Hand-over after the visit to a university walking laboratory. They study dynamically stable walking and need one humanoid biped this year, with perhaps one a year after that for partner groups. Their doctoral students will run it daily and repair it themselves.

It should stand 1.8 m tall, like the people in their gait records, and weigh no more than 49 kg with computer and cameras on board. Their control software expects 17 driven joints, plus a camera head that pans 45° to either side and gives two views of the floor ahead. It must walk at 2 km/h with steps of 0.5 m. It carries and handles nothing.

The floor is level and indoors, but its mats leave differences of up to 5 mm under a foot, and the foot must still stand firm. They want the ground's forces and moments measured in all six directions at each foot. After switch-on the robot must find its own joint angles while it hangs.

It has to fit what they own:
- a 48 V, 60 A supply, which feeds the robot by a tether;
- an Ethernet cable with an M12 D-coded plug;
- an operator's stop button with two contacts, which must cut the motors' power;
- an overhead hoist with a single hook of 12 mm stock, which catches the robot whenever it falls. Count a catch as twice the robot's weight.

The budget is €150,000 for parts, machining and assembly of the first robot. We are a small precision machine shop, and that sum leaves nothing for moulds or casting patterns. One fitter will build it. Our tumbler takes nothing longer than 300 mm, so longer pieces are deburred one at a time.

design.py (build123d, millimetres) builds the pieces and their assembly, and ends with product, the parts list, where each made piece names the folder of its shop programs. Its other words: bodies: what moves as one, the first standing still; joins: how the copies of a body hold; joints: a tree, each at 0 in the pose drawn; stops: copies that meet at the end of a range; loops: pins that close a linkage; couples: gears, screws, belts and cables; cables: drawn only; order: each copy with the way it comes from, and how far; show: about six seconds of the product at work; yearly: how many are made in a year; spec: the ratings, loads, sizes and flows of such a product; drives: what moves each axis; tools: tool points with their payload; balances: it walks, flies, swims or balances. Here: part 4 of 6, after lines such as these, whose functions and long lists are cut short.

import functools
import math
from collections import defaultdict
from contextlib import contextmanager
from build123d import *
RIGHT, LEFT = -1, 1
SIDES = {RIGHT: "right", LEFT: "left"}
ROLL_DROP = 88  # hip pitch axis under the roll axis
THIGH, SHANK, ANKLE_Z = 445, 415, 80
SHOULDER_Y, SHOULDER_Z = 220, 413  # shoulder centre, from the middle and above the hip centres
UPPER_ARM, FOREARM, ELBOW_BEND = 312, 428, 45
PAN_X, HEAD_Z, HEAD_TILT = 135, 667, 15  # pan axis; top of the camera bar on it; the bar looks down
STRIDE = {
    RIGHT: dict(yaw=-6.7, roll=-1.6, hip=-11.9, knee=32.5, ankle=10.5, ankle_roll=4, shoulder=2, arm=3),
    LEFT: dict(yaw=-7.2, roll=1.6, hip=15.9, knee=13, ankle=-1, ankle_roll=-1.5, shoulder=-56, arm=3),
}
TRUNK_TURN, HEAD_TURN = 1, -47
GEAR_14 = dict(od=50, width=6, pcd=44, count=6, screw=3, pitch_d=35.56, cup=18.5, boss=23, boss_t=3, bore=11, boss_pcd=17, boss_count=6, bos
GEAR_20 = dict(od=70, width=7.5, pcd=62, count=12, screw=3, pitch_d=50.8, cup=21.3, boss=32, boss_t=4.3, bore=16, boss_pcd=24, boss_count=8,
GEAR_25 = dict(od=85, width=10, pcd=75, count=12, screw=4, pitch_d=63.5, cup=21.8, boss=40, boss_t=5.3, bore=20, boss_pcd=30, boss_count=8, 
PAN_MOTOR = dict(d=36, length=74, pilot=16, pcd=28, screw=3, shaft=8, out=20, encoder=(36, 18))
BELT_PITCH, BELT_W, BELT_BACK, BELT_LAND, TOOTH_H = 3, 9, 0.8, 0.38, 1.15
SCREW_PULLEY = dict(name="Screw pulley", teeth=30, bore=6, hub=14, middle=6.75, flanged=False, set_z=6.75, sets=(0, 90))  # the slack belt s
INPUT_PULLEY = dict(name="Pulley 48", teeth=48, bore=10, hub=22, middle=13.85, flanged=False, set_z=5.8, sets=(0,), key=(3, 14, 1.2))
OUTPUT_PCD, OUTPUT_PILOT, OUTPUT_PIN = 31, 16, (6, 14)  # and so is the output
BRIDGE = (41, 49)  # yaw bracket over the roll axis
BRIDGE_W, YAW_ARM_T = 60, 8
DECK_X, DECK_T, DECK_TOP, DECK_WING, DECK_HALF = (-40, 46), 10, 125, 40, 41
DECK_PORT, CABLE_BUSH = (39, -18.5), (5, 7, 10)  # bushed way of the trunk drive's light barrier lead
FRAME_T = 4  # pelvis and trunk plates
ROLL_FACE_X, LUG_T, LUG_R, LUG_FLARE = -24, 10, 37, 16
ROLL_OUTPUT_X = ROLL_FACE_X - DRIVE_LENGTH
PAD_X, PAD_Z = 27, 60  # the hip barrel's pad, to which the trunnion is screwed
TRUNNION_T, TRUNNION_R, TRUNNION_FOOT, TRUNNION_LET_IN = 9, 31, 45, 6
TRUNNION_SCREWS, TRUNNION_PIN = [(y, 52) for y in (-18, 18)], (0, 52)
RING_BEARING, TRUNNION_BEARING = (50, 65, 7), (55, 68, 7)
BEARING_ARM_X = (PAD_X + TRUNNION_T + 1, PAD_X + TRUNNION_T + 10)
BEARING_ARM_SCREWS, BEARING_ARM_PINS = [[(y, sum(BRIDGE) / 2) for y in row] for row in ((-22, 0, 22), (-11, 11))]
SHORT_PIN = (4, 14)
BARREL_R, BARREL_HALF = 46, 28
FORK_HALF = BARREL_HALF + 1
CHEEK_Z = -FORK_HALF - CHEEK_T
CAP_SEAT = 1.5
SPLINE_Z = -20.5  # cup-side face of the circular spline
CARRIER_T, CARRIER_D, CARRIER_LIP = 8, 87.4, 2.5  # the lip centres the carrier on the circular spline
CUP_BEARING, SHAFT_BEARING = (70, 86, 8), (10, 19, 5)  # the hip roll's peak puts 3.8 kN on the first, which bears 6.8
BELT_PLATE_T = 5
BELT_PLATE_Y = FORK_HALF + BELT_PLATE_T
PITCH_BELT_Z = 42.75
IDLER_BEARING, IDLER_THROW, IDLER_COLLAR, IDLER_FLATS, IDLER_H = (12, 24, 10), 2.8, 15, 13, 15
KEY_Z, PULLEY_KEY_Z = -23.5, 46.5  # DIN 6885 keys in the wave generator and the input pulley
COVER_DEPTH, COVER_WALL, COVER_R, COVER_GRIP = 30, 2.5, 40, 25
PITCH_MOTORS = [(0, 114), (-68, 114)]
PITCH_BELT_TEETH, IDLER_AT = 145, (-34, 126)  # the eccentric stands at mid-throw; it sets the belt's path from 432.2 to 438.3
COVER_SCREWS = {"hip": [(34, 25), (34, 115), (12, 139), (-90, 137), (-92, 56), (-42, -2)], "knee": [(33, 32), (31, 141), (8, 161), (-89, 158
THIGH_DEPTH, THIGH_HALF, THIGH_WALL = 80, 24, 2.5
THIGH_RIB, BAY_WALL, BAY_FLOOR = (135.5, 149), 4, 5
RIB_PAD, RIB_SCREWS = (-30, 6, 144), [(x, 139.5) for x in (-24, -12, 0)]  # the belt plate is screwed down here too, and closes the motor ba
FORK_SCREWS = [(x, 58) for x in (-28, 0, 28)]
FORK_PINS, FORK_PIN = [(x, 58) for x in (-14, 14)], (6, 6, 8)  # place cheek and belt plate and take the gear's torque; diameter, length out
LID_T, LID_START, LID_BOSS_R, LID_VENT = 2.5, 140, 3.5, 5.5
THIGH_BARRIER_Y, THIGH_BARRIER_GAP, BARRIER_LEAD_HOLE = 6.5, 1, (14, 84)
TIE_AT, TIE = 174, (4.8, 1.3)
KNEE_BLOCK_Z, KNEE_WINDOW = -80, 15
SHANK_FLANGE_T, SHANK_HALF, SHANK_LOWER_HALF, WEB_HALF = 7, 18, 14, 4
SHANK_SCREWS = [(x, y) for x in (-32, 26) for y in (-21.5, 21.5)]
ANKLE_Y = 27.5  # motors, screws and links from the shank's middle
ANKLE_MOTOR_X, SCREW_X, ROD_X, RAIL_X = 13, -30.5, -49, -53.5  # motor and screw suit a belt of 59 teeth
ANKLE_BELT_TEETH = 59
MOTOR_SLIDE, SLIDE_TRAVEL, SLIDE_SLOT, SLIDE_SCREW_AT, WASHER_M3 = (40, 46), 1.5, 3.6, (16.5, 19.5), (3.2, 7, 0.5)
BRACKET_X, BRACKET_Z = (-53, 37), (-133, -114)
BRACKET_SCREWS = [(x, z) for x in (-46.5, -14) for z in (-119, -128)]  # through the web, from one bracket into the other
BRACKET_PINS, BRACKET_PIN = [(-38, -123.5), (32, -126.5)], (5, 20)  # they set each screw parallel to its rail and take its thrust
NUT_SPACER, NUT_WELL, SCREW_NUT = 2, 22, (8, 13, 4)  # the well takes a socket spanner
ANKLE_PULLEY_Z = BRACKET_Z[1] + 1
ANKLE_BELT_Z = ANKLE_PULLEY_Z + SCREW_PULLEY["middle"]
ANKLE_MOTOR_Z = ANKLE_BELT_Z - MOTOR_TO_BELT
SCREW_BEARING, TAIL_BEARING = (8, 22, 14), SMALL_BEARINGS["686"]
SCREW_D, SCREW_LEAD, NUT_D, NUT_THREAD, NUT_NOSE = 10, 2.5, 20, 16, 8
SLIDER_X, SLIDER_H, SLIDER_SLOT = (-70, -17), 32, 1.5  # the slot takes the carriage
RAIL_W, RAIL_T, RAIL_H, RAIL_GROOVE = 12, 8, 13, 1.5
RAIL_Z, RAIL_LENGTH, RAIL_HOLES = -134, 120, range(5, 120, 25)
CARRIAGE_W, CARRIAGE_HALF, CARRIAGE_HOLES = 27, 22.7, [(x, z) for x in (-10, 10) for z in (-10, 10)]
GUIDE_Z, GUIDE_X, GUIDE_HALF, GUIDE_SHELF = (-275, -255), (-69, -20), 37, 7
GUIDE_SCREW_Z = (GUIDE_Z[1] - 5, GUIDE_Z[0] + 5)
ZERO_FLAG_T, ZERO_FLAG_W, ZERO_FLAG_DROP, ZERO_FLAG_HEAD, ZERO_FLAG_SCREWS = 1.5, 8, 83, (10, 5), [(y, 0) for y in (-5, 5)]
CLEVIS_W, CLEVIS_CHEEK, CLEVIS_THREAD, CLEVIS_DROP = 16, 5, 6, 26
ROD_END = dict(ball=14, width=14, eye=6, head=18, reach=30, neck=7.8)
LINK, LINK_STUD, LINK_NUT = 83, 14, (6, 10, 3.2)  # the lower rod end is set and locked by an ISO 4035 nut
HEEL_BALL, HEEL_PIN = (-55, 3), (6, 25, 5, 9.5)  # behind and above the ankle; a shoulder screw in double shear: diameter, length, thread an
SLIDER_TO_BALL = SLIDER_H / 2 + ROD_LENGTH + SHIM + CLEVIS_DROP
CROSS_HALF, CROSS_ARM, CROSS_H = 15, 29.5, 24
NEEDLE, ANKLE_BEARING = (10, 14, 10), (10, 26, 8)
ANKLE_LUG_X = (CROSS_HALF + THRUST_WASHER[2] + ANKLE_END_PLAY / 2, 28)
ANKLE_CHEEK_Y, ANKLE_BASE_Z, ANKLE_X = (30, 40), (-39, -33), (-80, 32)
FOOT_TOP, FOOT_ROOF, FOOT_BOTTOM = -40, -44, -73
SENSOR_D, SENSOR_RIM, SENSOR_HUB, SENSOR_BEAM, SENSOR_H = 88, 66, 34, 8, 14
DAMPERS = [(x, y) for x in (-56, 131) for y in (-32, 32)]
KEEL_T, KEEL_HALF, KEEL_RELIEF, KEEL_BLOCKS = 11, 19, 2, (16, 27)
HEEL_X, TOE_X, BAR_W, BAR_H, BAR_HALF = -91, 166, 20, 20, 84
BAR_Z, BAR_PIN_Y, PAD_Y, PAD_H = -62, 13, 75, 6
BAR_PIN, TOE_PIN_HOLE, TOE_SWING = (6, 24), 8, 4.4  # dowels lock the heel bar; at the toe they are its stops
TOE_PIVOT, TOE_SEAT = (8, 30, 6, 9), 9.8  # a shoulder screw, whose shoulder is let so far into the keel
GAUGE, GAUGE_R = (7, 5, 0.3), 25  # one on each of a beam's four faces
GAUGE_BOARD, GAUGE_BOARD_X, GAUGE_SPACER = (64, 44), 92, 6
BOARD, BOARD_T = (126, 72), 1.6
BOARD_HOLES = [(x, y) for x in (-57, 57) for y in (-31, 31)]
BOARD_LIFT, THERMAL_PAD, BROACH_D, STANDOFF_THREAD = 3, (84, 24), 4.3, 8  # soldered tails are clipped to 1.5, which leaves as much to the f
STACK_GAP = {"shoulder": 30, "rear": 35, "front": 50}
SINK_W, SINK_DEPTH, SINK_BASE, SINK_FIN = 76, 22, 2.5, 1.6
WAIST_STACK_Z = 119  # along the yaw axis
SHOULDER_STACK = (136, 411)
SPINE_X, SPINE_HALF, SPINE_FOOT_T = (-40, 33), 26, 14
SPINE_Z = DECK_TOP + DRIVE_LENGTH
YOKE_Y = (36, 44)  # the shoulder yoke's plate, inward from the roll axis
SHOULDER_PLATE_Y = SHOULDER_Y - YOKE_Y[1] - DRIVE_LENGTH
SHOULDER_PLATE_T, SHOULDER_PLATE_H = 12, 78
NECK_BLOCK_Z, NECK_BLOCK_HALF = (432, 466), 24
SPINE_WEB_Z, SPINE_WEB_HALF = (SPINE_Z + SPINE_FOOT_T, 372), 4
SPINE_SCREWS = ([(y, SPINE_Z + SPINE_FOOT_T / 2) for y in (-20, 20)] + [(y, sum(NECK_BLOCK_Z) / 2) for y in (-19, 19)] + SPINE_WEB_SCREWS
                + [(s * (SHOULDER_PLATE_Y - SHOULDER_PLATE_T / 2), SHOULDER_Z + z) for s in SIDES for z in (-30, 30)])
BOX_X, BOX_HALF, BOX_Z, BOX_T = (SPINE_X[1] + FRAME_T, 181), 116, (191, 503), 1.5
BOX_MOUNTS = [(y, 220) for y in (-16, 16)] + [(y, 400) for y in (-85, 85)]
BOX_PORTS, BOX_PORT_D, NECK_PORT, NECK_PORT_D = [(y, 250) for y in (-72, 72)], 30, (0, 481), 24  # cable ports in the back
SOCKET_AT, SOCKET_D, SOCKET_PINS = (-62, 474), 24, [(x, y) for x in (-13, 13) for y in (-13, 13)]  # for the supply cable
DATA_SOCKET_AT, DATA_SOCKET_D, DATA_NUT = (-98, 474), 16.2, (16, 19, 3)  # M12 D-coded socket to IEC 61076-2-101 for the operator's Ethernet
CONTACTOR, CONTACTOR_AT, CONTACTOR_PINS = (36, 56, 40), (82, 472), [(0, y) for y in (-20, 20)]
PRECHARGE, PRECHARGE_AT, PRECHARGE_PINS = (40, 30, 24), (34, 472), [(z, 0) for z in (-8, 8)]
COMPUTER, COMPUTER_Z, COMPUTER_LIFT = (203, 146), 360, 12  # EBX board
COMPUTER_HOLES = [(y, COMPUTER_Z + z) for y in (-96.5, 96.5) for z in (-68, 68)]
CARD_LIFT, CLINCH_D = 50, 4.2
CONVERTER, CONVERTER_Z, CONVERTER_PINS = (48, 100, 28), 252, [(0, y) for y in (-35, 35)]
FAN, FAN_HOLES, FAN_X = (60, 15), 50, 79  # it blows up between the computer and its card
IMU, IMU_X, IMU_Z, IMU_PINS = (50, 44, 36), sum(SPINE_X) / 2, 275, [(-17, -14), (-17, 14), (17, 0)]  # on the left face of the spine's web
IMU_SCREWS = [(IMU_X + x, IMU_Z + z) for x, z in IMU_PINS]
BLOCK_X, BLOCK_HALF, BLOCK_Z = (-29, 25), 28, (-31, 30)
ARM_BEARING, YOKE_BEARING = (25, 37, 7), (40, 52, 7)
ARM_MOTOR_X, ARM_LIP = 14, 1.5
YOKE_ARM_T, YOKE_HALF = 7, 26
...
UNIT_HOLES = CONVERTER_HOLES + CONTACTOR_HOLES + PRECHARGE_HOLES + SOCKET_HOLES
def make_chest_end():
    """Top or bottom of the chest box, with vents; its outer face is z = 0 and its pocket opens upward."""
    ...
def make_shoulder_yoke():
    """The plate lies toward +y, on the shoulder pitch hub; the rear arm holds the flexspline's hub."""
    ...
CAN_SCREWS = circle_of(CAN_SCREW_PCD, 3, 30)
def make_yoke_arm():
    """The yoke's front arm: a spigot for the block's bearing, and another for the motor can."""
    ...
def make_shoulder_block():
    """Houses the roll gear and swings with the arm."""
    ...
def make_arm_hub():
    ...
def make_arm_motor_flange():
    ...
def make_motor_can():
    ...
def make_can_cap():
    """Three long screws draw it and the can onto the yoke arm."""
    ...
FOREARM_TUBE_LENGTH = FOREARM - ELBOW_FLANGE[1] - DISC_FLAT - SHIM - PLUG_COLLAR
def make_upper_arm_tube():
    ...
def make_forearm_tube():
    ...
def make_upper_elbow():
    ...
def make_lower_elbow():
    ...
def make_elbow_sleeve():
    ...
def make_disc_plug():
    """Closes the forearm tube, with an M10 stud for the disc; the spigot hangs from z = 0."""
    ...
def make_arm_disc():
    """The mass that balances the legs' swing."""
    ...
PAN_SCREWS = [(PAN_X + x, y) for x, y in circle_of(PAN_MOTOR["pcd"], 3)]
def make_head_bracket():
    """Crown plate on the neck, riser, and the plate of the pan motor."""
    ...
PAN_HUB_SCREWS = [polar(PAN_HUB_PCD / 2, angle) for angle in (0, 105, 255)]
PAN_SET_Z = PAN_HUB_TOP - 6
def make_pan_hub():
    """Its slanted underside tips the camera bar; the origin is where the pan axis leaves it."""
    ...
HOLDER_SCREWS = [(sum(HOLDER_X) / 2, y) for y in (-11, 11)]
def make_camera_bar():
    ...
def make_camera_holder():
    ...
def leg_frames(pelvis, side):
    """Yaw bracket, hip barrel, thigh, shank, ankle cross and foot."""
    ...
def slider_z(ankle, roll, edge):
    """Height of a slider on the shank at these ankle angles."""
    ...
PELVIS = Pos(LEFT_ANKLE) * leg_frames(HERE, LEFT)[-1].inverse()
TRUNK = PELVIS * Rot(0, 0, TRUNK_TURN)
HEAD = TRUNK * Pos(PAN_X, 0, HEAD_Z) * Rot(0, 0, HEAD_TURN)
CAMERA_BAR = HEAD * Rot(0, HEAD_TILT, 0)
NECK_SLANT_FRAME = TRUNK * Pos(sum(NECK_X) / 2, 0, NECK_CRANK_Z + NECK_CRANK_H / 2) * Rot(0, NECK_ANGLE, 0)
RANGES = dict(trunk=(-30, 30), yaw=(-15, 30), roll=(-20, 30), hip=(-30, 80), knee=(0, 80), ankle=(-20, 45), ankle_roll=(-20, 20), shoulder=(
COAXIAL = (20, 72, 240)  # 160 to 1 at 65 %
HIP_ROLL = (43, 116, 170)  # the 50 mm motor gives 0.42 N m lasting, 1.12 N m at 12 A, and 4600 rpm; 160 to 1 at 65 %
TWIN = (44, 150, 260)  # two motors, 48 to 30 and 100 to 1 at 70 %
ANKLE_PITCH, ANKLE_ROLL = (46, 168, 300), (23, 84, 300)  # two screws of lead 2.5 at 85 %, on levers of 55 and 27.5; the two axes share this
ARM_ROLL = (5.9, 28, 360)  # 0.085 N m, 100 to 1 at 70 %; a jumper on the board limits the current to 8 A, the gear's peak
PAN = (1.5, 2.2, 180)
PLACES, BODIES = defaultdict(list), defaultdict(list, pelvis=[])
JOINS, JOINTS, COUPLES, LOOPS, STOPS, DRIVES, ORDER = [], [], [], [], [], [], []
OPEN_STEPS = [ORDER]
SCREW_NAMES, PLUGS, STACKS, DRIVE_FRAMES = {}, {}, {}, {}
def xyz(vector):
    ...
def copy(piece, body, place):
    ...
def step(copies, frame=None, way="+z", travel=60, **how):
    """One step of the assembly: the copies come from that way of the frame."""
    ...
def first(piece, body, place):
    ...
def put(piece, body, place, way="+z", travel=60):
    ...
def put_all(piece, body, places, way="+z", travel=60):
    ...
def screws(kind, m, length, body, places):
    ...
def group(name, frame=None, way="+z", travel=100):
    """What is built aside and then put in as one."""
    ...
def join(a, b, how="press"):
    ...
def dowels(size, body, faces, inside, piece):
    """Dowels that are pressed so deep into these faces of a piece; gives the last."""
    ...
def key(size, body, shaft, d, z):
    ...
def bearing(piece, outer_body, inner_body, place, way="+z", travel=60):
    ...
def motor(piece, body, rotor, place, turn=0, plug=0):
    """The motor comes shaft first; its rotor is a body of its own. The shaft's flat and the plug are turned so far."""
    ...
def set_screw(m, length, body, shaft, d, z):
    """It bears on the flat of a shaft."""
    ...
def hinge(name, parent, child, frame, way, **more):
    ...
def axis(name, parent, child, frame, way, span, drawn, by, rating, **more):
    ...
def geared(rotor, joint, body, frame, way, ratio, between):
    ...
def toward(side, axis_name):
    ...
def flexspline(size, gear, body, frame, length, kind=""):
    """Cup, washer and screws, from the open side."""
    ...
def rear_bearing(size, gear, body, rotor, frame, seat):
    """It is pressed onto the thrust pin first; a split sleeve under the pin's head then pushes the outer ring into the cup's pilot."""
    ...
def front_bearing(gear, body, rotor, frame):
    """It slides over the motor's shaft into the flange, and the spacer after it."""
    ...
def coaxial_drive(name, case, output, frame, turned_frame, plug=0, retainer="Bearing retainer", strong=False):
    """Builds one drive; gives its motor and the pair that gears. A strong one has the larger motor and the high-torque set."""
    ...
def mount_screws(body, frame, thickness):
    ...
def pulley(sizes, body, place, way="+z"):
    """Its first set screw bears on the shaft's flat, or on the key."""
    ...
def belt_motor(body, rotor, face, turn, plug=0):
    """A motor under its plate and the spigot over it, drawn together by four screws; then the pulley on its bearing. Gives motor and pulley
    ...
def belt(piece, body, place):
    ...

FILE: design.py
class PitchDrive:
    """Hip or knee drive: two motors on the thigh turn the wave generator through one belt; the flexspline drives the barrel."""

    def __init__(self, side, joint, barrel_body, barrel_frame, along):
        self.side, self.joint, self.name = side, joint, f"{SIDES[side]} {joint}"
        self.thigh, self.body, self.input = f"{SIDES[side]} thigh", barrel_body, f"{self.name} input"
        self.barrel_frame, self.along = barrel_frame, along  # along: x forward, y along the thigh
        self.out = side if joint == "hip" else -side
        self.frame = along if self.out > 0 else along * FLIP  # z outward
        self.turns = [self.out * angle for angle, wheel in zip(groove_angles(PITCH_WHEELS, PITCH_BELT_TEETH), PITCH_WHEELS) if wheel[2] > 0]

    def spots(self, way, level, spots):
        return on(way, level, [(u, self.out * v) for u, v in spots], self.frame)

    def build_barrel(self):
        frame, own = self.frame, self.barrel_frame * Rot(-90 * self.side, 0, 0)
        gear, shaft = Pos(0, 0, SPLINE_Z) * FLIP, frame * Rot(0, 0, self.turns[0])
        self.barrel = first(f"{self.name.capitalize()} barrel", self.body, self.barrel_frame)
        with group(f"{self.name} carrier", frame, "-z", 60):  # the barrel is warmed to 80 C for it, so that the outer ring slides in and the balls take no force
            carrier = first("Spline carrier", self.thigh, frame)
            outer, inner = bearing("Bearing 70x86", self.body, self.thigh, frame * Pos(0, 0, SPLINE_Z + CARRIER_T))
            join(inner, carrier)
        join(outer, self.barrel)
        cup = flexspline(25, GEAR_25, self.body, own * gear, 16)
        put("Circular spline 25", self.thigh, frame * gear)
        with group(f"{self.name} wave generator", frame, "-z", 120):
            self.shaft = first("Input shaft", self.input, shaft)
            key(GEAR_25["key"], self.input, shaft, GEAR_25["shaft"], KEY_Z)
            self.gears = [put("Wave generator 25", self.input, shaft * gear), cup]
        with group(f"{self.name} input hub", frame, "+z", 60):  # a stepped sleeve pushes on the large outer ring and the small inner ring, and the shaft's far end is backed
            hub = first("Input hub", self.thigh, frame)
            small, shaft_ring = bearing("Bearing 6800", self.thigh, self.input, frame * Pos(0, 0, FORK_HALF), "-z")
            join(small, hub)
            outer, inner = bearing("Bearing 50x65", self.body, self.thigh, frame * Pos(0, 0, BARREL_HALF - RING_BEARING[2]), "-z")
            join(inner, hub)
        join(outer, self.barrel)
        join(shaft_ring, self.shaft)

    def build_fork(self):
        """The cheek from the inner side, then the belt plate with its motors from the outer."""
        frame, thigh, name = self.frame, self.thigh, self.name
        with group(f"{name} cheek", frame, "-z"):
            cheek = first("Fork cheek", thigh, frame if self.out > 0 else frame * HALF_TURN)
            outer, inner = bearing("Bearing 6800", thigh, self.input, frame * Pos(0, 0, CHEEK_SEAT_Z - 1 - SHAFT_BEARING[2]), "-z")
            join(outer, cheek)
            dowels(OUTPUT_PIN, thigh, self.spots("+z", -FORK_HALF, FORK_PINS), FORK_PIN[1], cheek)
        join(inner, self.shaft)
        screws("Cap", 4, 20, thigh, on("-z", CHEEK_Z + CHEEK_COUNTERBORE, circle_of(GEAR_25["pcd"], GEAR_25["count"]), frame))
        screws("Countersunk", 5, 16, thigh, self.spots("-z", CHEEK_Z, FORK_SCREWS))
        join(put("Bearing cap", thigh, frame * Pos(0, 0, CHEEK_Z + CAP_SEAT), "-z"), cheek)
        rotors, places = [f"{name} {which} rotor" for which in ("front", "rear")], [frame * Pos(u, self.out * v) for u, v in PITCH_MOTORS]
        idler_frame = frame * Pos(IDLER_AT[0], self.out * IDLER_AT[1], BELT_PLATE_Y)
        with group(f"{name} belt plate", frame, "+z", 130):
            plate = first(f"{self.joint.capitalize()} belt plate", thigh, self.along * Pos(0, 0, self.out * (FORK_HALF + BELT_PLATE_T / 2)))
            dowels(OUTPUT_PIN, thigh, self.spots("-z", FORK_HALF, FORK_PINS), FORK_PIN[1], plate)
            small = []
            for rotor, place, turn in zip(rotors, places, self.turns[1:]):
                self.motor, wheel = belt_motor(thigh, rotor, place * Pos(0, 0, FORK_HALF), turn, -120 * self.out)
                small.append(wheel)
        screws("Button", 4, 12, thigh, on("+z", BELT_PLATE_Y, INPUT_HUB_SCREWS, frame))
        screws("Cap", 5, 12, thigh, self.spots("+z", BELT_PLATE_Y, FORK_SCREWS))
        screws("Button", 4, 12, thigh, self.spots("+z", BELT_PLATE_Y, RIB_SCREWS))
        key(INPUT_PULLEY["key"], self.input, frame * Rot(0, 0, self.turns[0]), INPUT_PULLEY["bore"], PULLEY_KEY_Z)
        large = pulley(INPUT_PULLEY, self.input, frame * Pos(0, 0, PITCH_BELT_Z + INPUT_PULLEY["middle"]) * Rot(0, 0, self.turns[0]) * FLIP, "-z")
        with group(f"{name} idler", frame):
            eccentric = first("Idler eccentric", thigh, idler_frame)
            idler, inner = bearing("Idler bearing", f"{name} idler", thigh, idler_frame * Pos(0, 0, IDLER_BEARING_Z))
            join(inner, eccentric)
        screws("Cap", 4, 20, thigh, on("+z", IDLER_H, [(IDLER_THROW, 0)], idler_frame))
        loop = belt(f"Belt {PITCH_BELT_TEETH * BELT_PITCH}", thigh, self.along * Pos(0, 0, self.out * PITCH_BELT_Z))
        put(f"{name.capitalize()} cover", thigh, frame * Pos(0, 0, BELT_PLATE_Y))
        screws("Cap", 3, 30, thigh, self.spots("+z", BELT_PLATE_Y + COVER_GRIP, COVER_SCREWS[self.joint]))
        self.belted = [(rotor, place, {"between": [wheel, large], "belt": loop}) for rotor, place, wheel in zip(rotors, places, small)]
        self.belted.append((f"{name} idler", idler_frame, {"between": [idler, large], "belt": loop, "crossed": True}))

    def connect(self, parent, child, way, ratio):
        """way: of the barrel's frame, about which the joint counts."""
        axis(self.name, parent, child, self.barrel_frame, way, RANGES[self.joint], STRIDE[self.side][self.joint], self.motor, TWIN)
        geared(self.input, self.name, self.thigh, self.barrel_frame, way, ratio, self.gears)
        for wheel, place, belted in self.belted:
            hinge(wheel, self.thigh, wheel, Pos(place.position - self.barrel_frame.position) * self.barrel_frame, way)
            COUPLES.append({"follows": wheel, "drive": self.input, **belted})


def ankle_rail(side, edge, shank):
    """Rail and carriage on one face of the shank's web; the carriage goes on over the rail's upper end."""
    body, slider = f"{SIDES[side]} shank", f"{SIDES[side]} {'outer' if edge == side else 'inner'} ankle slider"
    web, lying, outward = shank * Pos(RAIL_X, edge * RAIL_Y, 0), Rot(-90 * edge, 0, 0), toward(edge, "y")
    z = slider_z(STRIDE[side]["ankle"], STRIDE[side]["ankle_roll"], edge)
    put("Rail", body, web * Pos(0, 0, RAIL_Z - (0 if edge == LEFT else RAIL_LENGTH)) * lying)
    screws("Cap", 3, 8, body, on(outward, edge * (RAIL_Y + RAIL_T - 4.5), rail_screws(edge), shank))
    step([copy("Carriage", slider, web * Pos(0, 0, z) * lying)], path=[xyz(direction(shank, "+z") * (RAIL_Z + CARRIAGE_HALF + 0.5 - z)), xyz(direction(shank, outward) * 60)])


def ankle_drive(side, edge, shank):
    """Motor, belt, ball screw and slider on one face of the shank's web."""
    leg, name = SIDES[side], f"{SIDES[side]} {'outer' if edge == side else 'inner'} ankle"
    body, slider, spindle, rotor = f"{leg} shank", f"{name} slider", f"{name} screw", f"{name} rotor"
    frame, outward = shank * Pos(0, edge * ANKLE_Y, 0), toward(edge, "y")
    z = slider_z(STRIDE[side]["ankle"], STRIDE[side]["ankle_roll"], edge)
    turns, screw_axis = groove_angles(ANKLE_WHEELS, ANKLE_BELT_TEETH), frame * Pos(SCREW_X, 0, 0)
    face, turned_over = frame * Pos(ANKLE_MOTOR_X, 0, ANKLE_MOTOR_Z), HERE if edge == LEFT else FLIP
    with group(f"{name} drive", shank, outward):
        first(f"{SIDES[edge].capitalize()} screw bracket", body, frame)
        bearing("Screw bearing pair", body, spindle, screw_axis * Pos(0, 0, BRACKET_Z[0]), "-z")
        put("Screw retainer", body, screw_axis * Pos(0, 0, BRACKET_Z[0]), "-z")
        screws("Countersunk", 4, 16, body, on("-z", BRACKET_Z[0] - SCREW_RETAINER_H, RETAINER_SCREWS, frame))
        with group(f"{name} spindle", frame, "-z"):
            pair = [copy("Ball nut", slider, screw_axis * Pos(0, 0, z)), copy("Ball screw", spindle, screw_axis * Rot(0, 0, turns[0]))]
            step(pair)
            put("Slider", slider, frame * Pos(0, 0, z), travel=120)
        put("Nut spacer", spindle, screw_axis * Pos(0, 0, NUT_SEAT - NUT_SPACER))
        put("Lock nut M8", spindle, screw_axis * Pos(0, 0, NUT_SEAT))
        driven = pulley(SCREW_PULLEY, spindle, screw_axis * Pos(0, 0, ANKLE_PULLEY_Z) * Rot(0, 0, turns[0]))
        with group(f"{name} motor", frame, "+z", 110):
            first("Motor slide", body, face * Pos(0, 0, BELT_PLATE_T / 2) * turned_over)
            parts, driving = belt_motor(body, rotor, face, turns[1])
        clamps = on("-z", BRACKET_Z[0], slide_screws(edge), frame * Pos(ANKLE_MOTOR_X, 0, 0))
        put_all("Washer M3", body, clamps, travel=100)
        screws("Cap", 3, 18, body, [place * Pos(0, 0, WASHER_M3[2]) for place in clamps])
        loop = belt(f"Belt {ANKLE_BELT_TEETH * BELT_PITCH}", body, frame * Pos(0, 0, ANKLE_BELT_Z))
    screws("Cap", 3, 25, slider, on(outward, edge * (SLIDER_SEAT - SLIDER_COUNTERBORE), SLIDER_SCREWS, frame * Pos(0, 0, z)))
    ends = [slider_z(ankle, roll, edge) - z for ankle in RANGES["ankle"] for roll in RANGES["ankle_roll"]]
    JOINTS.append({"name": slider, "type": "slide", "on": body, "moves": slider, "at": xyz((frame * Pos(ROD_X, 0, z)).position), "axis": xyz(direction(shank, "+z")), "range": [round(min(ends), 1), round(max(ends), 1)]})
    hinge(spindle, body, spindle, screw_axis * Pos(0, 0, BRACKET_Z[0]), "+z")
    hinge(rotor, body, rotor, face, "+z")
    COUPLES.append({"follows": spindle, "drive": slider, "ratio": -360 / SCREW_LEAD, "between": pair[::-1], "unit": True})
    COUPLES.append({"follows": rotor, "drive": spindle, "between": [driving, driven], "belt": loop})
    return dict(name=name, edge=edge, slider=slider, spindle=spindle, screw=pair[1], z=z, motor=parts)


def zero_flag(drive, shank):
    edge, face = drive["edge"], shank * Pos(SLIDER_X[0], drive["edge"] * ANKLE_Y, drive["z"])
    put("Zero flag", drive["slider"], face * Pos(-ZERO_FLAG_T / 2, 0, 0) * (HERE if edge == LEFT else HALF_TURN), toward(-edge, "x"))
    screws("Button", 3, 6, drive["slider"], on("-x", -ZERO_FLAG_T, ZERO_FLAG_SCREWS, face))


def ankle_link(drive, side, shank, foot):
    """Clevis under the push rod and the link down to the heel."""
    edge, slider, link, foot_body = drive["edge"], drive["slider"], f"{drive['name']} link", f"{SIDES[side]} foot"
    rod, outward = shank * Pos(ROD_X, edge * ANKLE_Y, drive["z"]), toward(edge, "y")
    top, heel = rod * Pos(0, 0, -SLIDER_TO_BALL), foot * Pos(HEEL_BALL[0], edge * ANKLE_Y, HEEL_BALL[1])
    along = (top.position - heel.position).normalized()
    frame = Plane(origin=top.position, x_dir=direction(shank, "+y").cross(along), z_dir=along).location
    put("Shim 6", slider, top * Pos(0, 0, CLEVIS_DROP), "-z", 30)
    put("Clevis", slider, top if edge == LEFT else top * HALF_TURN, "-z", 30)
    with group(f"{drive['name']} link", shank, "-x"):
        first("Ankle link", link, frame * Pos(0, 0, -ROD_END["reach"]))
        put("Lock nut M6", link, frame * Pos(0, 0, ROD_END["reach"] - LINK), "-z", 30)
        for eye, ball, body in ((frame, top, slider), (frame * Pos(0, 0, -LINK) * FLIP, heel, foot_body)):
            step([copy("Rod end eye", link, eye), copy("Rod end ball", body, ball * ALONG_Y)], eye, "+z", 30)
    screws("Cap", 6, 25, slider, on(outward, edge * (ROD_END["width"] / 2 + CLEVIS_CHEEK), CENTRE, top))
    put("Shoulder screw 6", foot_body, on(outward, edge * ANKLE_CHEEK_Y[1], [HEEL_BALL], foot)[0])
    JOINTS.append({"name": link, "type": "ball", "on": slider, "moves": link, "at": xyz(top.position), "axis": xyz(along)})
    LOOPS.append({"between": [link, foot_body], "type": "ball", "at": xyz(heel.position), "axis": xyz(direction(foot, "+y"))})


def build_foot(side, frame):
    body, toe = f"{SIDES[side]} foot", f"{SIDES[side]} toe"
    sensor = first("Force sensor", body, frame)
    top, low = FOOT_ROOF - 2, FOOT_ROOF - SENSOR_H
    flanks = [Pos(GAUGE_R, edge * SENSOR_BEAM / 2, (top + low) / 2) * Rot(-90 * edge, 0, 0) for edge in SIDES]
    for way, faces in (("+z", [Pos(GAUGE_R, 0, top)] + flanks), ("-z", [Pos(GAUGE_R, 0, low) * FLIP])):
        gauges = [copy("Strain gauge", body, frame * Rot(0, 0, beam) * face) for beam in (0, 120, 240) for face in faces]
        step(gauges, frame, way)
        for gauge in gauges:
            join(gauge, sensor, "glue")
    with group(f"{SIDES[side]} foot plate", frame):
        first("Foot plate", body, frame)
        put("Grommet 8", body, frame * Pos(*FOOT_PORT, FOOT_ROOF))
    screws("Countersunk", 4, 16, body, on("+z", FOOT_TOP, SENSOR_SCREWS, frame))
    put_all("Damper", body, [frame * Pos(x, y, KEEL_TOP) for x, y in DAMPERS], "-z")
    screws("Countersunk", 6, 10, body, on("+z", FOOT_TOP, DAMPERS, frame))
    keel = put("Keel", body, frame, "-z")
    screws("Countersunk", 6, 16, body, on("-z", KEEL_TOP - KEEL_T, DAMPERS, frame))
    for x, end, piece, bar_body in ((HEEL_X, -1, "Heel bar", body), (TOE_X, 1, "Foot bar", toe)):
        pivot = frame * Pos(x, 0, BAR_Z) * (HERE if end > 0 else HALF_TURN)
        pin = dowels(BAR_PIN, body, on(toward(end, "x"), KEEL_X[end > 0], BAR_PINS, frame), BAR_PIN[1] / 2, keel)
        with group(f"{SIDES[side]} {'toe' if end > 0 else 'heel'} bar", frame, toward(end, "x")):
            bar = first(piece, bar_body, pivot)
            put_all("Contact pad", bar_body, [pivot * Pos(0, y, PAD_Z_SEAT) for y in (-PAD_Y, PAD_Y)], "-z")
            screws("Set", 3, 8, bar_body, on("+x", BAR_W / 2, PAD_LOCKS, pivot))
            if bar_body == toe:
                join(put("Bush", toe, pivot * Pos(-BAR_W / 2, 0, 0) * ALONG_X), bar)
    put("Shoulder screw 8", body, on("+x", KEEL_X[1] - TOE_SEAT + TOE_PIVOT[1], [(0, BAR_Z)], frame)[0])
    screws("Cap", 6, 30, body, on("-x", HEEL_X - BAR_W / 2, [(0, BAR_Z)], frame))
    hinge(toe, body, toe, pivot, "+x", range=[-TOE_SWING, TOE_SWING], holds_by="load", after={f"{SIDES[side]} hip": 30, f"{SIDES[side]} knee": 45})
    STOPS.extend({"joint": toe, "at": end * TOE_SWING, "between": [bar, pin]} for end in (-1, 1))
    put_all("Spacer 6", body, [frame * Pos(x, y, FOOT_TOP) for x, y in GAUGE_SCREWS])
    put("Gauge board", body, frame * Pos(GAUGE_BOARD_X, 0, FOOT_TOP + GAUGE_SPACER))
    screws("Cap", 3, 12, body, on("+z", FOOT_TOP + GAUGE_SPACER + BOARD_T, GAUGE_SCREWS, frame))
    bracket = put("Ankle bracket", body, frame)
    screws("Countersunk", 5, 16, body, on("+z", ANKLE_BASE_Z[1], SENSOR_HUB_SCREWS, frame))
    return bracket


def build_lower_leg(side, shank, cross, foot):
    """From the knee barrel down."""
    leg = SIDES[side]
    body, cross_body, foot_body = f"{leg} shank", f"{leg} ankle cross", f"{leg} foot"
    bone = put("Shank", body, shank, "-z")
    screws("Cap", 5, 16, body, on("-z", KNEE_BLOCK_Z - SHANK_FLANGE_T, SHANK_SCREWS, shank))
    for edge in (side, -side):
        ankle_rail(side, edge, shank)
    dowels(BRACKET_PIN, body, on("+y", WEB_HALF, BRACKET_PINS, shank), BRACKET_PIN[1] / 2 + WEB_HALF, bone)
    drives = [ankle_drive(side, edge, shank) for edge in (side, -side)]
    screws("Cap", 4, 35, body, on("+y", WEB_HALF + BRACKET_GRIP, BRACKET_SCREWS, shank))
    with group(f"{leg} rod guide"):
        guide = first("Rod guide", body, shank)
        for drive in drives:
            y = drive["edge"] * ANKLE_Y
            join(put("Bush", body, shank * Pos(ROD_X, y, GUIDE_Z[0])), guide)
            outer, inner = bearing("Bearing 686", body, drive["spindle"], shank * Pos(SCREW_X, y, GUIDE_Z[1] - TAIL_BEARING[2]))
            join(outer, guide)
            join(inner, drive["screw"])
        put_all("Light barrier", body, on("+x", GUIDE_X[0], GUIDE_BARRIERS, shank))
    OPEN_STEPS[-1][-1]["path"] = [xyz(direction(shank, "-z") * 6), xyz(direction(shank, "-x") * 80)]
    screws("Cap", 4, 16, body, on("-x", GUIDE_X[0], [(0, z) for z in GUIDE_SCREW_Z], shank))
    for drive in drives:
        zero_flag(drive, shank)
        put("Push rod", drive["slider"], shank * Pos(ROD_X, drive["edge"] * ANKLE_Y, drive["z"] - SLIDER_H / 2), "-z", 130)
    for end in (-1, 1):
        join(put("Needle bearing", body, on(toward(end, "x"), end * ANKLE_LUG_X[0], CENTRE, shank * Pos(0, 0, -SHANK))[0]), bone)
    put("Ankle cross", cross_body, cross, "-z")
    put_all("Thrust washer", cross_body, [on(toward(end, "x"), end * CROSS_HALF, CENTRE, cross)[0] for end in (1, -1)], "-y")
    put("Ankle pin", cross_body, cross * Pos(-ANKLE_LUG_X[1] + 1, 0, 0) * ALONG_X, travel=80)  # a slip fit, locked by the set screw
    screws("Set", 4, 6, cross_body, on("-z", -NEEDLE[0] / 2 - 6, CENTRE, cross))
    with group(f"{leg} foot", foot, "-z"):
        bracket = build_foot(side, foot)
    for edge in SIDES:
        face = on(toward(edge, "y"), 0, CENTRE, cross)[0]
        put("Ankle spacer", cross_body, face * Pos(0, 0, CROSS_ARM))
        join(bearing("Bearing 6000", foot_body, cross_body, face * Pos(0, 0, ANKLE_CHEEK_Y[1] - ANKLE_BEARING[2]))[0], bracket)
        put("Shoulder screw 10", cross_body, face * Pos(0, 0, ANKLE_CHEEK_Y[1]))
    angle = STRIDE[side]
    axis(f"{leg} ankle roll", body, cross_body, cross, "+x", RANGES["ankle_roll"], angle["ankle_roll"], drives[1]["motor"], ANKLE_ROLL, **{"with": f"{leg} ankle"})
    axis(f"{leg} ankle", cross_body, foot_body, cross, "-y", RANGES["ankle"], angle["ankle"], drives[0]["motor"], ANKLE_PITCH, **{"with": f"{leg} ankle roll"})
    for drive in drives:
        ankle_link(drive, side, shank, foot)


def build_leg(side):
    leg, angle = SIDES[side], STRIDE[side]
    yaw, barrel, thigh, shank, cross, foot = leg_frames(PELVIS, side)
    bracket, hip_body, thigh_body = f"{leg} yaw bracket", f"{leg} hip barrel", f"{leg} thigh"
    hip = PitchDrive(side, "hip", hip_body, barrel, thigh * ALONG_Y)
    knee = PitchDrive(side, "knee", f"{leg} shank", shank, thigh * Pos(0, 0, -THIGH) * Rot(90, 0, 0))
    roll_frame = barrel * Pos(0, 0, ROLL_DROP) * ROLL_DRIVE
    with group(f"{leg} leg", yaw, "+x", 260):
        with group(f"{leg} thigh"):
            middle = thigh * Pos(0, 0, -THIGH / 2) * (HERE if side == LEFT else FLIP)
            bone = first("Thigh", thigh_body, middle)
            for end in (-1, 1):
                put("Light barrier", thigh_body, on(toward(-end, "z"), end * (THIGH / 2 - BARREL_R - THIGH_BARRIER_GAP), [(0, THIGH_BARRIER_Y)], middle)[0], "-z")
            for bush in put_all("Cable bush", thigh_body, on("-y", BAY_FLOOR + 2 - THIGH_HALF, both_ends([BARRIER_LEAD_HOLE]), middle)):
                join(bush, bone, "glue")
            put("Thigh lid", thigh_body, middle * Pos(0, LID_T - THIGH_HALF, 0) * Rot(90, 0, 0))
            screws("Countersunk", 3, 8, thigh_body, on("-y", -THIGH_HALF, LID_SCREWS, middle))
            join(belt("Cable tie", thigh_body, thigh * Pos(0, 0, TIE_AT - THIGH)), bone, "tie")
        with group(f"{leg} lower leg", knee.frame, "-y" if knee.out > 0 else "+y"):
            knee.build_barrel()
            build_lower_leg(side, shank, cross, foot)
        knee.build_fork()
        with group(f"{leg} hip barrel", thigh):
            hip.build_barrel()
            with group(f"{leg} roll drive", barrel, "-x", 160):
                roll_motor, roll_gears = coaxial_drive(f"{leg} roll", hip_body, bracket, roll_frame, yaw * ROLL_DRIVE, -120 * side, strong=True)
            mount_screws(hip_body, roll_frame, LUG_T)
            dowels(OUTPUT_PIN, hip_body, on("+x", PAD_X, [TRUNNION_PIN], barrel), OUTPUT_PIN[1] / 2, hip.barrel)
            trunnion = put("Roll trunnion", hip_body, barrel, "+x", 130)
            screws("Cap", 5, 12, hip_body, on("+x", PAD_X + TRUNNION_T - 5, TRUNNION_SCREWS, barrel))
        hip.build_fork()
    screws("Countersunk", 5, 16, bracket, on("-x", ROLL_OUTPUT_X - YAW_ARM_T, OUTPUT_SCREWS, yaw))
    with group(f"{leg} bearing arm", yaw, "+x"):
        arm = first("Bearing arm", bracket, yaw)
        dowels(SHORT_PIN, bracket, on("-x", BEARING_ARM_X[0], BEARING_ARM_PINS, yaw), SHORT_PIN[1] / 2, arm)
        outer, inner = bearing("Bearing 55x68", bracket, hip_body, yaw * Pos(BEARING_ARM_X[0], 0, 0) * ALONG_X, "-z")
    join(outer, arm)
    join(inner, trunnion)
    screws("Cap", 4, 16, bracket, on("+x", BEARING_ARM_X[1], BEARING_ARM_SCREWS, yaw))
    way = toward(side, "x")
    axis(f"{leg} roll", bracket, hip_body, yaw, way, RANGES["roll"], side * angle["roll"], roll_motor, HIP_ROLL)
    geared(f"{leg} roll rotor", f"{leg} roll", hip_body, yaw, way, GEAR_20["ratio"], roll_gears)
    hip.connect(hip_body, thigh_body, "-y", GEAR_25["ratio"])
    knee.connect(thigh_body, f"{leg} shank", "+y", -GEAR_25["ratio"])


def build_yaw(side):
    leg, wing, yaw = SIDES[side], PELVIS * yaw_frame(side), leg_frames(PELVIS, side)[0]
    bracket, lift, way = f"{leg} yaw bracket", YAW_DRIVE[side], toward(side, "z")
    with group(f"{leg} yaw drive", wing, "-z", 130):
        parts, gears = coaxial_drive(f"{leg} yaw", "pelvis", bracket, wing * lift, yaw * lift, 60 * side)
    mount_screws("pelvis", wing * lift, DECK_T)
    put("Yaw bracket", bracket, yaw, "-z")
    screws("Countersunk", 5, 16, bracket, on("-z", BRIDGE[0], OUTPUT_SCREWS, yaw))
    axis(f"{leg} yaw", "pelvis", bracket, wing, way, RANGES["yaw"], side * STRIDE[side]["yaw"], parts, COAXIAL)
    geared(f"{leg} yaw rotor", f"{leg} yaw", "pelvis", wing, way, -GEAR_20["ratio"], gears)


def amplifier_stack(which, side, body, frame, sink):
    """Two boards face each other; one is cooled by the frame plate, the other by the heat sink. Their motor terminals look outward."""
    gap, frame = STACK_GAP[which], frame if side == LEFT else frame * HALF_TURN
    top = 2 * (BOARD_LIFT + BOARD_T) + gap
    boards = STACKS[which, side] = [frame * Pos(0, 0, BOARD_LIFT), frame * Pos(0, 0, top - BOARD_LIFT) * Rot(0, 180, 0)]

    def padded_board(place):
        """Its spacers are pressed in and its pad is stuck on, so that nothing is loose."""
        board = first("Amplifier board", body, place)
        for spacer in put_all("Broaching spacer", body, on("+z", 0, BOARD_HOLES, place), "-z"):
            join(spacer, board)
        pad = put("Thermal pad", body, place * Pos(0, 0, -BOARD_LIFT), "-z")
        join(pad, board, "glue")
        return pad

    with group(f"{SIDES[side]} {which} inner board", frame):
        padded_board(boards[0])
    put_all(f"Standoff {gap}", body, on("+z", BOARD_LIFT + BOARD_T, BOARD_HOLES, frame))
    with group(f"{SIDES[side]} {which} outer board", frame):
        join(padded_board(boards[1]), put(sink, body, frame * Pos(0, 0, top)), "glue")
    screws("Cap", 3, 12, body, on("+z", top + SINK_BASE, BOARD_HOLES, frame))


def build_pelvis():
    deck = first("Pelvis deck", "pelvis", PELVIS)
    join(put("Cable bush", "pelvis", PELVIS * Pos(*DECK_PORT, DECK_TOP - DECK_T)), deck, "glue")
    for side in SIDES:
        build_yaw(side)
    with group("trunk drive", PELVIS, "+z", 130):
        parts, gears = coaxial_drive("trunk", "pelvis", "trunk", PELVIS * TRUNK_DRIVE, TRUNK * TRUNK_DRIVE, 60, "Stop ring")
    mount_screws("pelvis", PELVIS * TRUNK_DRIVE, DECK_T)
    axis("trunk", "pelvis", "trunk", PELVIS, "+z", RANGES["trunk"], TRUNK_TURN, parts, COAXIAL)
    geared("trunk rotor", "trunk", "pelvis", PELVIS, "+z", -GEAR_20["ratio"], gears)


def build_waist_stacks():
    for end, which, x in ((-1, "rear", DECK_X[0] - FRAME_T), (1, "front", DECK_X[1] + FRAME_T)):
        put("Pelvis plate", "pelvis", PELVIS * Pos(x - end * FRAME_T, 0, 0) * (HERE if end > 0 else HALF_TURN), "+x")
        screws("Countersunk", 4, 10, "pelvis", on(toward(end, "x"), x, DECK_SCREWS, PELVIS))
        for side in SIDES:
            amplifier_stack(which, side, "pelvis", PELVIS * yaw_frame(side) * Pos(x, 0, WAIST_STACK_Z) * Rot(0, 90 * end, 0), "Waist heat sink")


def arm_frames(side):
    """Yoke, upper arm and forearm."""
    yoke = TRUNK * Pos(0, side * SHOULDER_Y, SHOULDER_Z) * Rot(0, -STRIDE[side]["shoulder"], 0)
    arm = yoke * Rot(side * STRIDE[side]["arm"], 0, 0)
    return yoke, arm, arm * Pos(0, 0, -UPPER_ARM) * Rot(0, -ELBOW_BEND, 0)


def pinned_tube(tube, end, body, frame, z, length):
    """The tube is glued on the spigot and pinned across it."""
    join(tube, end, "glue")
    join(put(f"Dowel 4x{length}", body, frame * Pos(-length / 2, 0, z) * ALONG_X), end)


def build_arm_links(side, body, block):
    _, arm, fore = arm_frames(side)
    hand, plug = HERE if side == LEFT else HALF_TURN, ELBOW_FLANGE[1] + FOREARM_TUBE_LENGTH
    tube = put("Upper arm tube", body, arm * Pos(0, 0, BLOCK_Z[0]), "-z")
    pinned_tube(tube, block, body, arm, BLOCK_Z[0] - SPIGOT / 2, 30)
    upper = put("Upper elbow", body, arm * Pos(0, 0, -UPPER_ARM) * hand, "-z")
    pinned_tube(tube, upper, body, arm, ELBOW_FLANGE[1] + SPIGOT / 2 - UPPER_ARM, 30)
    with group(f"{SIDES[side]} forearm", fore, toward(-side, "y")):
        lower = first("Lower elbow", body, fore * hand * FLIP)
        tube = put("Forearm tube", body, fore * Pos(0, 0, -ELBOW_FLANGE[1]), "-z")
        pinned_tube(tube, lower, body, fore, -ELBOW_FLANGE[1] - SPIGOT / 2, 24)
        pinned_tube(tube, put("Disc plug", body, fore * Pos(0, 0, -plug) * FLIP), body, fore, SPIGOT / 2 - plug, 24)
        put("Shim 10", body, fore * Pos(0, 0, DISC_FLAT - FOREARM), "-z")
        put("Arm disc", body, fore * Pos(0, 0, -FOREARM) * Rot(0, -90, 0) * Rot(90, 0, 0), "-x")
    sleeve = put("Elbow sleeve", body, fore * Pos(0, 1 - ELBOW_HALF, 0) * ALONG_Y)
    for half in (upper, lower):
        join(sleeve, half)
    screws("Cap", 4, 20, body, on("+y", ELBOW_HALF - 6, circle_of(ELBOW_PCD, 4), fore * hand * FLIP))

def build_arm(side):
    name, angle = SIDES[side], STRIDE[side]
    yoke, arm, _ = arm_frames(side)
    yoke_body, body, rotor, gear = f"{name} yoke", f"{name} arm", f"{name} arm rotor", GEAR_14
    own, roll = yoke if side == RIGHT else yoke * FLIP, arm * ALONG_X
    put("Shoulder yoke", yoke_body, own, "-y")
    screws("Countersunk", 5, 16, yoke_body, on("-y", YOKE_Y[0], OUTPUT_SCREWS, own))
    put("Light barrier", yoke_body, on("-x", YOKE_X[0], [(ARM_BARRIER_Y, 0)], own)[0])
    with group(f"{name} arm", arm, "+x", 120):
        block = first("Shoulder block", body, arm)
        outer, inner = bearing("Bearing 6805", body, yoke_body, roll * Pos(0, 0, BLOCK_X[0] + ARM_LIP))
        join(outer, block)
        hub = put("Arm hub", yoke_body, own * ALONG_X)
        join(inner, hub)
        cup = flexspline(14, gear, yoke_body, own * ALONG_X, 10)
        rear_bearing(14, gear, yoke_body, rotor, roll, hub)
        put("Circular spline 14", body, roll)
        with group(f"{name} arm motor", roll):
            first("Arm motor flange", body, roll)
            parts = motor("Motor 32", body, rotor, roll * Pos(0, 0, ARM_MOTOR_X) * FLIP, plug=side * ARM_PLUG_TURN)
            screws("Cap", 3, 8, body, on("-z", gear["width"] + 4, MOTOR_SCREWS, roll))
            front_bearing(gear, body, rotor, roll)
            generator = put("Wave generator 14", rotor, roll, "-z")
            set_screw(3, 4, rotor, roll, gear["shaft"], -gear["hub_h"] / 2)
        screws("Cap", 3, 20, body, on("+z", ARM_MOTOR_X, circle_of(gear["pcd"], gear["count"]), roll))
        outer, inner = bearing("Bearing 40x52", body, yoke_body, roll * Pos(0, 0, BLOCK_X[1] - YOKE_BEARING[2]), travel=90)
        join(outer, block)
        build_arm_links(side, body, block)
    screws("Cap", gear["boss_screw"], 12, yoke_body, on("-z", YOKE_X[0] - YOKE_ARM_T, cup_screws(gear), own * ALONG_X))
    front = put("Yoke arm", yoke_body, own, "+x", 90)
    join(inner, front)
    screws("Cap", 4, 12, yoke_body, on("+x", CAN_X[0], YOKE_SCREWS, own))
    put("Motor can", yoke_body, own * ALONG_X)
    put("Can cap", yoke_body, own * ALONG_X)
    screws("Cap", 3, 50, yoke_body, on("+z", CAN_X[2], CAN_SCREWS, own * ALONG_X))
    way = toward(side, "x")
    axis(f"{name} arm", yoke_body, body, yoke, way, RANGES["arm"], angle["arm"], parts, ARM_ROLL)
    geared(rotor, f"{name} arm", body, yoke, way, gear["ratio"], [generator, cup])


def build_shoulder(side):
    name, yoke = SIDES[side], arm_frames(side)[0]
    plate = TRUNK * Pos(0, side * (SHOULDER_PLATE_Y - SHOULDER_PLATE_T / 2), SHOULDER_Z)
    frame = TRUNK * Pos(0, side * SHOULDER_Y, SHOULDER_Z) * SHOULDER_DRIVE[side]
    with group(f"{name} shoulder", TRUNK, "+x", 120):
        first("Shoulder plate", "trunk", plate if side == LEFT else plate * FLIP)
        with group(f"{name} shoulder drive", frame, "-z", 130):
            parts, gears = coaxial_drive(f"{name} shoulder", "trunk", f"{name} yoke", frame, yoke * SHOULDER_DRIVE[side], 180)
        mount_screws("trunk", frame, SHOULDER_PLATE_T)
    axis(f"{name} shoulder", "trunk", f"{name} yoke", yoke, "-y", RANGES["shoulder"], STRIDE[side]["shoulder"], parts, COAXIAL)
    geared(f"{name} shoulder rotor", f"{name} shoulder", "trunk", yoke, "-y", -GEAR_20["ratio"], gears)


def build_chest():
    back, upright = TRUNK * Pos(BOX_BACK, 0, 0), Rot(0, 90, 0) * HALF_TURN
    with group("chest shell", TRUNK, "+x", 160):
        shell = first("Chest shell", "trunk", TRUNK)
        for post in put_all("Clinch standoff", "trunk", on("+x", BOX_X[0], COMPUTER_HOLES, TRUNK), "-z"):
            join(post, shell)
        put("Converter", "trunk", back * Pos(0, 0, CONVERTER_Z) * upright)
        put("Contactor", "trunk", back * Pos(0, *CONTACTOR_AT) * upright)
        put("Precharge unit", "trunk", back * Pos(0, *PRECHARGE_AT) * upright)
        put("Supply socket", "trunk", back * Pos(0, *SOCKET_AT) * upright)
        screws("Button", 3, 6, "trunk", on("-x", BOX_X[0], UNIT_HOLES, TRUNK))
        put("Data socket", "trunk", back * Pos(0, *DATA_SOCKET_AT) * upright)
        put("Data socket nut", "trunk", on("-x", BOX_X[0], [DATA_SOCKET_AT], TRUNK)[0])
        for d, ports in ((BOX_PORT_D, BOX_PORTS), (NECK_PORT_D, [NECK_PORT])):
            put_all(f"Grommet {d}", "trunk", on("+x", BOX_X[0], ports, TRUNK))
    screws("Button", 4, 6, "trunk", on("+x", BOX_BACK, BOX_MOUNTS, TRUNK))
    x = BOX_X[0] + COMPUTER_LIFT
    put("Computer", "trunk", TRUNK * Pos(x, 0, 0), "+x", 160)
    put_all(f"Standoff {CARD_LIFT}", "trunk", on("+x", x + BOARD_T, COMPUTER_HOLES, TRUNK), travel=160)
    put("Interface card", "trunk", TRUNK * Pos(x + BOARD_T + CARD_LIFT, 0, 0), "+x", 120)
    screws("Cap", 3, 8, "trunk", on("+x", x + 2 * BOARD_T + CARD_LIFT, COMPUTER_HOLES, TRUNK))
    bottom = TRUNK * Pos(0, 0, BOX_Z[0])
    with group("chest bottom", TRUNK, "+x", 160):
        first("Chest end", "trunk", bottom)
        put("Fan", "trunk", bottom * Pos(FAN_X, 0, 3))
        screws("Cap", 3, 18, "trunk", on("+z", 3 + FAN[1], FAN_SCREWS, bottom * Pos(FAN_X, 0, 0)))
    put("Chest end", "trunk", TRUNK * Pos(0, 0, BOX_Z[1]) * FLIP, "+x", 160)
    for side in SIDES:
        screws("Button", 3, 6, "trunk", on(toward(side, "y"), side * BOX_HALF, BOX_SIDE_SCREWS, TRUNK))
    put("Chest lid", "trunk", TRUNK * Pos(BOX_FRONT, 0, 0), "+x")
    screws("Button", 3, 6, "trunk", on("+x", BOX_X[1], BOX_LID_SCREWS, TRUNK))


def build_trunk():
    put("Spine foot", "trunk", TRUNK)
    screws("Countersunk", 5, 20, "trunk", on("+z", SPINE_Z + SPINE_FOOT_T, OUTPUT_SCREWS, TRUNK))
    rear = SPINE_X[0] - FRAME_T
    with group("spine", TRUNK, "+z", 100):
        first("Rear spine plate", "trunk", TRUNK * Pos(rear, 0, 0))
        for side in SIDES:
            build_shoulder(side)
        put("Neck block", "trunk", TRUNK, "+x", 100)
        with group("spine web", TRUNK, "+x", 100):
            first("Spine web", "trunk", TRUNK)
            put("Attitude sensor", "trunk", TRUNK * Pos(IMU_X, SPINE_WEB_HALF, IMU_Z) * ALONG_Y)
            screws("Cap", 3, 12, "trunk", on("-y", -SPINE_WEB_HALF, IMU_SCREWS, TRUNK))
        screws("Countersunk", 4, 12, "trunk", on("-x", rear, SPINE_SCREWS[2:], TRUNK))
        put("Front spine plate", "trunk", TRUNK * Pos(SPINE_X[1], 0, 0), "+x")
        screws("Countersunk", 4, 12, "trunk", on("+x", BOX_X[0], SPINE_SCREWS[2:], TRUNK))
    for way, x in (("-x", rear), ("+x", BOX_X[0])):
        screws("Countersunk", 4, 12, "trunk", on(way, x, SPINE_SCREWS[:2], TRUNK))
    build_chest()
    for side in SIDES:
        amplifier_stack("shoulder", side, "trunk", TRUNK * Pos(rear, side * SHOULDER_STACK[0], SHOULDER_STACK[1]) * Rot(0, -90, 0), "Shoulder heat sink")


def build_head():
    bar, mount = CAMERA_BAR, TRUNK * Pos(PAN_X, 0, PAN_MOTOR_Z) * FLIP
    tube = put("Neck tube", "trunk", TRUNK)
    screws("Cap", 5, 45, "trunk", on("-y", -NECK_BLOCK_HALF, [(NECK_X[0], NECK_BOLT_Z[0])], TRUNK))
    screws("Set", 5, 10, "trunk", on("-y", -NECK_BLOCK_HALF, [(NECK_X[0], NECK_SET_Z[0])], TRUNK))
    with group("head", TRUNK):
        dowels(SHORT_PIN, "trunk", on("-z", PAN_PLATE_Z[0], [(PAN_X - PAN_STOP_R, 0)], TRUNK), SHORT_PIN[1] - PAN_PIN_OUT, first("Head bracket", "trunk", TRUNK))
        parts = motor("Pan motor", "trunk", "head", mount, -HEAD_TURN)
        screws("Countersunk", 3, 10, "trunk", on("-z", PAN_PLATE_Z[0], PAN_SCREWS, TRUNK))
        with group("camera bar", HEAD, "-z"):
            first("Camera bar", "head", bar)
            put("Pan hub", "head", HEAD)
            screws("Countersunk", 4, 10, "head", on("-z", -HEAD_BAR_T, PAN_HUB_SCREWS, bar))
            put("Sync unit", "head", bar * Pos(SYNC_AT))
            screws("Cap", 3, 8, "head", on("-z", -HEAD_BAR_T, SYNC_SCREWS, bar))
            put("Video unit", "head", bar * Pos(*VIDEO_AT, -HEAD_BAR_T) * FLIP)
            screws("Cap", 3, 8, "head", on("+z", 0, VIDEO_SCREWS, bar))
            put("Face plate", "head", bar, "-z")
            screws("Button", 3, 6, "head", on("-z", -HEAD_BAR_T - FACE_T, FACE_SCREWS, bar))
            for side in SIDES:
                holder = bar * Pos(0, side * CAMERA_Y, 0)
                sight = holder * Pos(0, 0, -CAMERA_DROP) * ALONG_X
                put("Camera holder", "head", holder, "-z")
                screws("Cap", 3, 8, "head", on("+z", 0, HOLDER_SCREWS, holder))
                camera = put("Camera", "head", sight, travel=140)
                screws("Set", 4, 6, "head", on("-z", -CAMERA_DROP - CAMERA_D / 2 - 6, [(sum(HOLDER_X) / 2, 0)], holder))
                join(put("Lens ring", "head", sight * Pos(0, 0, LENS_X - LENS_RING_T)), camera, "glue")
        set_screw(4, 10, "head", HEAD, PAN_MOTOR["shaft"], PAN_SET_Z)
    screws("Cap", 5, 40, "trunk", on("-y", -CROWN_HALF, [(NECK_X[1], NECK_BOLT_Z[1])], TRUNK))
    screws("Set", 4, 6, "trunk", on("+y", NECK_D / 2 + 6, [(NECK_X[1], NECK_SET_Z[1])], TRUNK))
    put("Eye bolt", "trunk", TRUNK * Pos(EYE_X, 0, CROWN_Z[1]) * Rot(0, 0, 90))
    axis("head", "trunk", "head", HEAD, "+z", RANGES["head"], HEAD_TURN, parts, PAN)
    for piece, place in [("Wide tape", NECK_SLANT_FRAME)] + [("Narrow tape", TRUNK * Pos(NECK_X[1], 0, z)) for z in TAPE_Z]:
        join(belt(piece, "trunk", place), tube, "glue")


build_pelvis()
for side in SIDES:
    build_leg(side)
build_waist_stacks()
build_trunk()
build_head()
for side in SIDES:
    build_arm(side)


if __name__ == "__main__":
    assembly = Compound(children=[
        *[place * piece for piece in [make_drive_housing()] for place in PLACES["Drive housing"]],  # Drive housing
        *[place * piece for piece in [make_bearing_retainer()] for place in PLACES["Bearing retainer"]],  # Bearing retainer
        *[place * piece for piece in [make_stop_ring()] for place in PLACES["Stop ring"]],  # Stop ring
        *[place * piece for piece in [make_output_hub()] for place in PLACES["Output hub"]],  # Output hub
        *[place * piece for piece in [make_cup_seat()] for place in PLACES["Cup seat"]],  # Cup seat
        *[place * piece for piece in [make_motor_flange()] for place in PLACES["Motor flange"]],  # Motor flange
        *[place * piece for piece in [make_roll_motor_flange()] for place in PLACES["Roll motor flange"]],  # Roll motor flange
        *[place * piece for piece in [make_pelvis_deck()] for place in PLACES["Pelvis deck"]],  # Pelvis deck
        *[place * piece for piece in [make_yaw_bracket()] for place in PLACES["Yaw bracket"]],  # Yaw bracket
        *[place * piece for piece in [make_bearing_arm()] for place in PLACES["Bearing arm"]],  # Bearing arm
        *[place * piece for piece in [make_roll_trunnion()] for place in PLACES["Roll trunnion"]],  # Roll trunnion
        *[place * piece for piece in [make_left_hip_barrel()] for place in PLACES["Left hip barrel"]],  # Left hip barrel
        *[place * piece for piece in [make_right_hip_barrel()] for place in PLACES["Right hip barrel"]],  # Right hip barrel
        *[place * piece for piece in [make_left_knee_barrel()] for place in PLACES["Left knee barrel"]],  # Left knee barrel
        *[place * piece for piece in [make_right_knee_barrel()] for place in PLACES["Right knee barrel"]],  # Right knee barrel
        *[place * piece for piece in [make_spline_carrier()] for place in PLACES["Spline carrier"]],  # Spline carrier
        *[place * piece for piece in [make_fork_cheek()] for place in PLACES["Fork cheek"]],  # Fork cheek
        *[place * piece for piece in [make_input_hub()] for place in PLACES["Input hub"]],  # Input hub
        *[place * piece for piece in [make_hip_belt_plate()] for place in PLACES["Hip belt plate"]],  # Hip belt plate
        *[place * piece for piece in [make_knee_belt_plate()] for place in PLACES["Knee belt plate"]],  # Knee belt plate
        *[place * piece for piece in [make_pulley_spigot()] for place in PLACES["Pulley spigot"]],  # Pulley spigot
        *[place * piece for piece in [make_idler_eccentric()] for place in PLACES["Idler eccentric"]],  # Idler eccentric
        *[place * piece for piece in [make_thigh()] for place in PLACES["Thigh"]],  # Thigh
        *[place * piece for piece in [make_shank()] for place in PLACES["Shank"]],  # Shank
        *[place * piece for piece in [make_left_screw_bracket()] for place in PLACES["Left screw bracket"]],  # Left screw bracket
        *[place * piece for piece in [make_right_screw_bracket()] for place in PLACES["Right screw bracket"]],  # Right screw bracket
        *[place * piece for piece in [make_screw_retainer()] for place in PLACES["Screw retainer"]],  # Screw retainer
        *[place * piece for piece in [make_motor_slide()] for place in PLACES["Motor slide"]],  # Motor slide
        *[place * piece for piece in [make_zero_flag()] for place in PLACES["Zero flag"]],  # Zero flag
        *[place * piece for piece in [make_slider()] for place in PLACES["Slider"]],  # Slider
        *[place * piece for piece in [make_rod_guide()] for place in PLACES["Rod guide"]],  # Rod guide
        *[place * piece for piece in [make_ankle_link()] for place in PLACES["Ankle link"]],  # Ankle link
        *[place * piece for piece in [make_clevis()] for place in PLACES["Clevis"]],  # Clevis
        *[place * piece for piece in [make_ankle_cross()] for place in PLACES["Ankle cross"]],  # Ankle cross
        *[place * piece for piece in [make_ankle_bracket()] for place in PLACES["Ankle bracket"]],  # Ankle bracket
        *[place * piece for piece in [make_force_sensor()] for place in PLACES["Force sensor"]],  # Force sensor
        *[place * piece for piece in [make_keel()] for place in PLACES["Keel"]],  # Keel
        *[place * piece for piece in [make_spine_foot()] for place in PLACES["Spine foot"]],  # Spine foot
        *[place * piece for piece in [make_spine_web()] for place in PLACES["Spine web"]],  # Spine web
        *[place * piece for piece in [make_shoulder_plate()] for place in PLACES["Shoulder plate"]],  # Shoulder plate
        *[place * piece for piece in [make_neck_block()] for place in PLACES["Neck block"]],  # Neck block
        *[place * piece for piece in [make_shoulder_yoke()] for place in PLACES["Shoulder yoke"]],  # Shoulder yoke
        *[place * piece for piece in [make_yoke_arm()] for place in PLACES["Yoke arm"]],  # Yoke arm
        *[place * piece for piece in [make_shoulder_block()] for place in PLACES["Shoulder block"]],  # Shoulder block
        *[place * piece for piece in [make_arm_hub()] for place in PLACES["Arm hub"]],  # Arm hub
        *[place * piece for piece in [make_arm_motor_flange()] for place in PLACES["Arm motor flange"]],  # Arm motor flange
        *[place * piece for piece in [make_upper_elbow()] for place in PLACES["Upper elbow"]],  # Upper elbow
        *[place * piece for piece in [make_lower_elbow()] for place in PLACES["Lower elbow"]],  # Lower elbow
        *[place * piece for piece in [make_disc_plug()] for place in PLACES["Disc plug"]],  # Disc plug
        *[place * piece for piece in [make_head_bracket()] for place in PLACES["Head bracket"]],  # Head bracket
        *[place * piece for piece in [make_camera_holder()] for place in PLACES["Camera holder"]],  # Camera holder
        *[place * piece for piece in [make_pelvis_plate()] for place in PLACES["Pelvis plate"]],  # Pelvis plate
        *[place * piece for piece in [make_front_spine_plate()] for place in PLACES["Front spine plate"]],  # Front spine plate
        *[place * piece for piece in [make_rear_spine_plate()] for place in PLACES["Rear spine plate"]],  # Rear spine plate
        *[place * piece for piece in [make_motor_can()] for place in PLACES["Motor can"]],  # Motor can
        *[place * piece for piece in [make_upper_arm_tube()] for place in PLACES["Upper arm tube"]],  # Upper arm tube
        *[place * piece for piece in [make_forearm_tube()] for place in PLACES["Forearm tube"]],  # Forearm tube
        *[place * piece for piece in [make_elbow_sleeve()] for place in PLACES["Elbow sleeve"]],  # Elbow sleeve
        *[place * piece for piece in [make_camera_bar()] for place in PLACES["Camera bar"]],  # Camera bar
        *[place * piece for piece in [make_chest_end()] for place in PLACES["Chest end"]],  # Chest end
        *[place * piece for piece in [make_foot_plate()] for place in PLACES["Foot plate"]],  # Foot plate
        *[place * piece for piece in [make_foot_bar()] for place in PLACES["Foot bar"]],  # Foot bar
        *[place * piece for piece in [make_heel_bar()] for place in PLACES["Heel bar"]],  # Heel bar
        *[place * piece for piece in [make_bearing_cap()] for place in PLACES["Bearing cap"]],  # Bearing cap
        *[place * piece for piece in [make_can_cap()] for place in PLACES["Can cap"]],  # Can cap
        *[place * piece for piece in [make_pan_hub()] for place in PLACES["Pan hub"]],  # Pan hub
        *[place * piece for piece in [make_waist_heat_sink()] for place in PLACES["Waist heat sink"]],  # Waist heat sink
        *[place * piece for piece in [make_shoulder_heat_sink()] for place in PLACES["Shoulder heat sink"]],  # Shoulder heat sink
        *[place * piece for piece in [make_cup_washer_14()] for place in PLACES["Cup washer 14"]],  # Cup washer 14
        *[place * piece for piece in [make_cup_washer_20()] for place in PLACES["Cup washer 20"]],  # Cup washer 20
        *[place * piece for piece in [make_cup_washer_25()] for place in PLACES["Cup washer 25"]],  # Cup washer 25
        *[place * piece for piece in [make_input_shaft()] for place in PLACES["Input shaft"]],  # Input shaft
        *[place * piece for piece in [make_thrust_pin_14()] for place in PLACES["Thrust pin 14"]],  # Thrust pin 14
        *[place * piece for piece in [make_thrust_pin_20()] for place in PLACES["Thrust pin 20"]],  # Thrust pin 20
        *[place * piece for piece in [make_arm_disc()] for place in PLACES["Arm disc"]],  # Arm disc
        *[place * piece for piece in [make_push_rod()] for place in PLACES["Push rod"]],  # Push rod
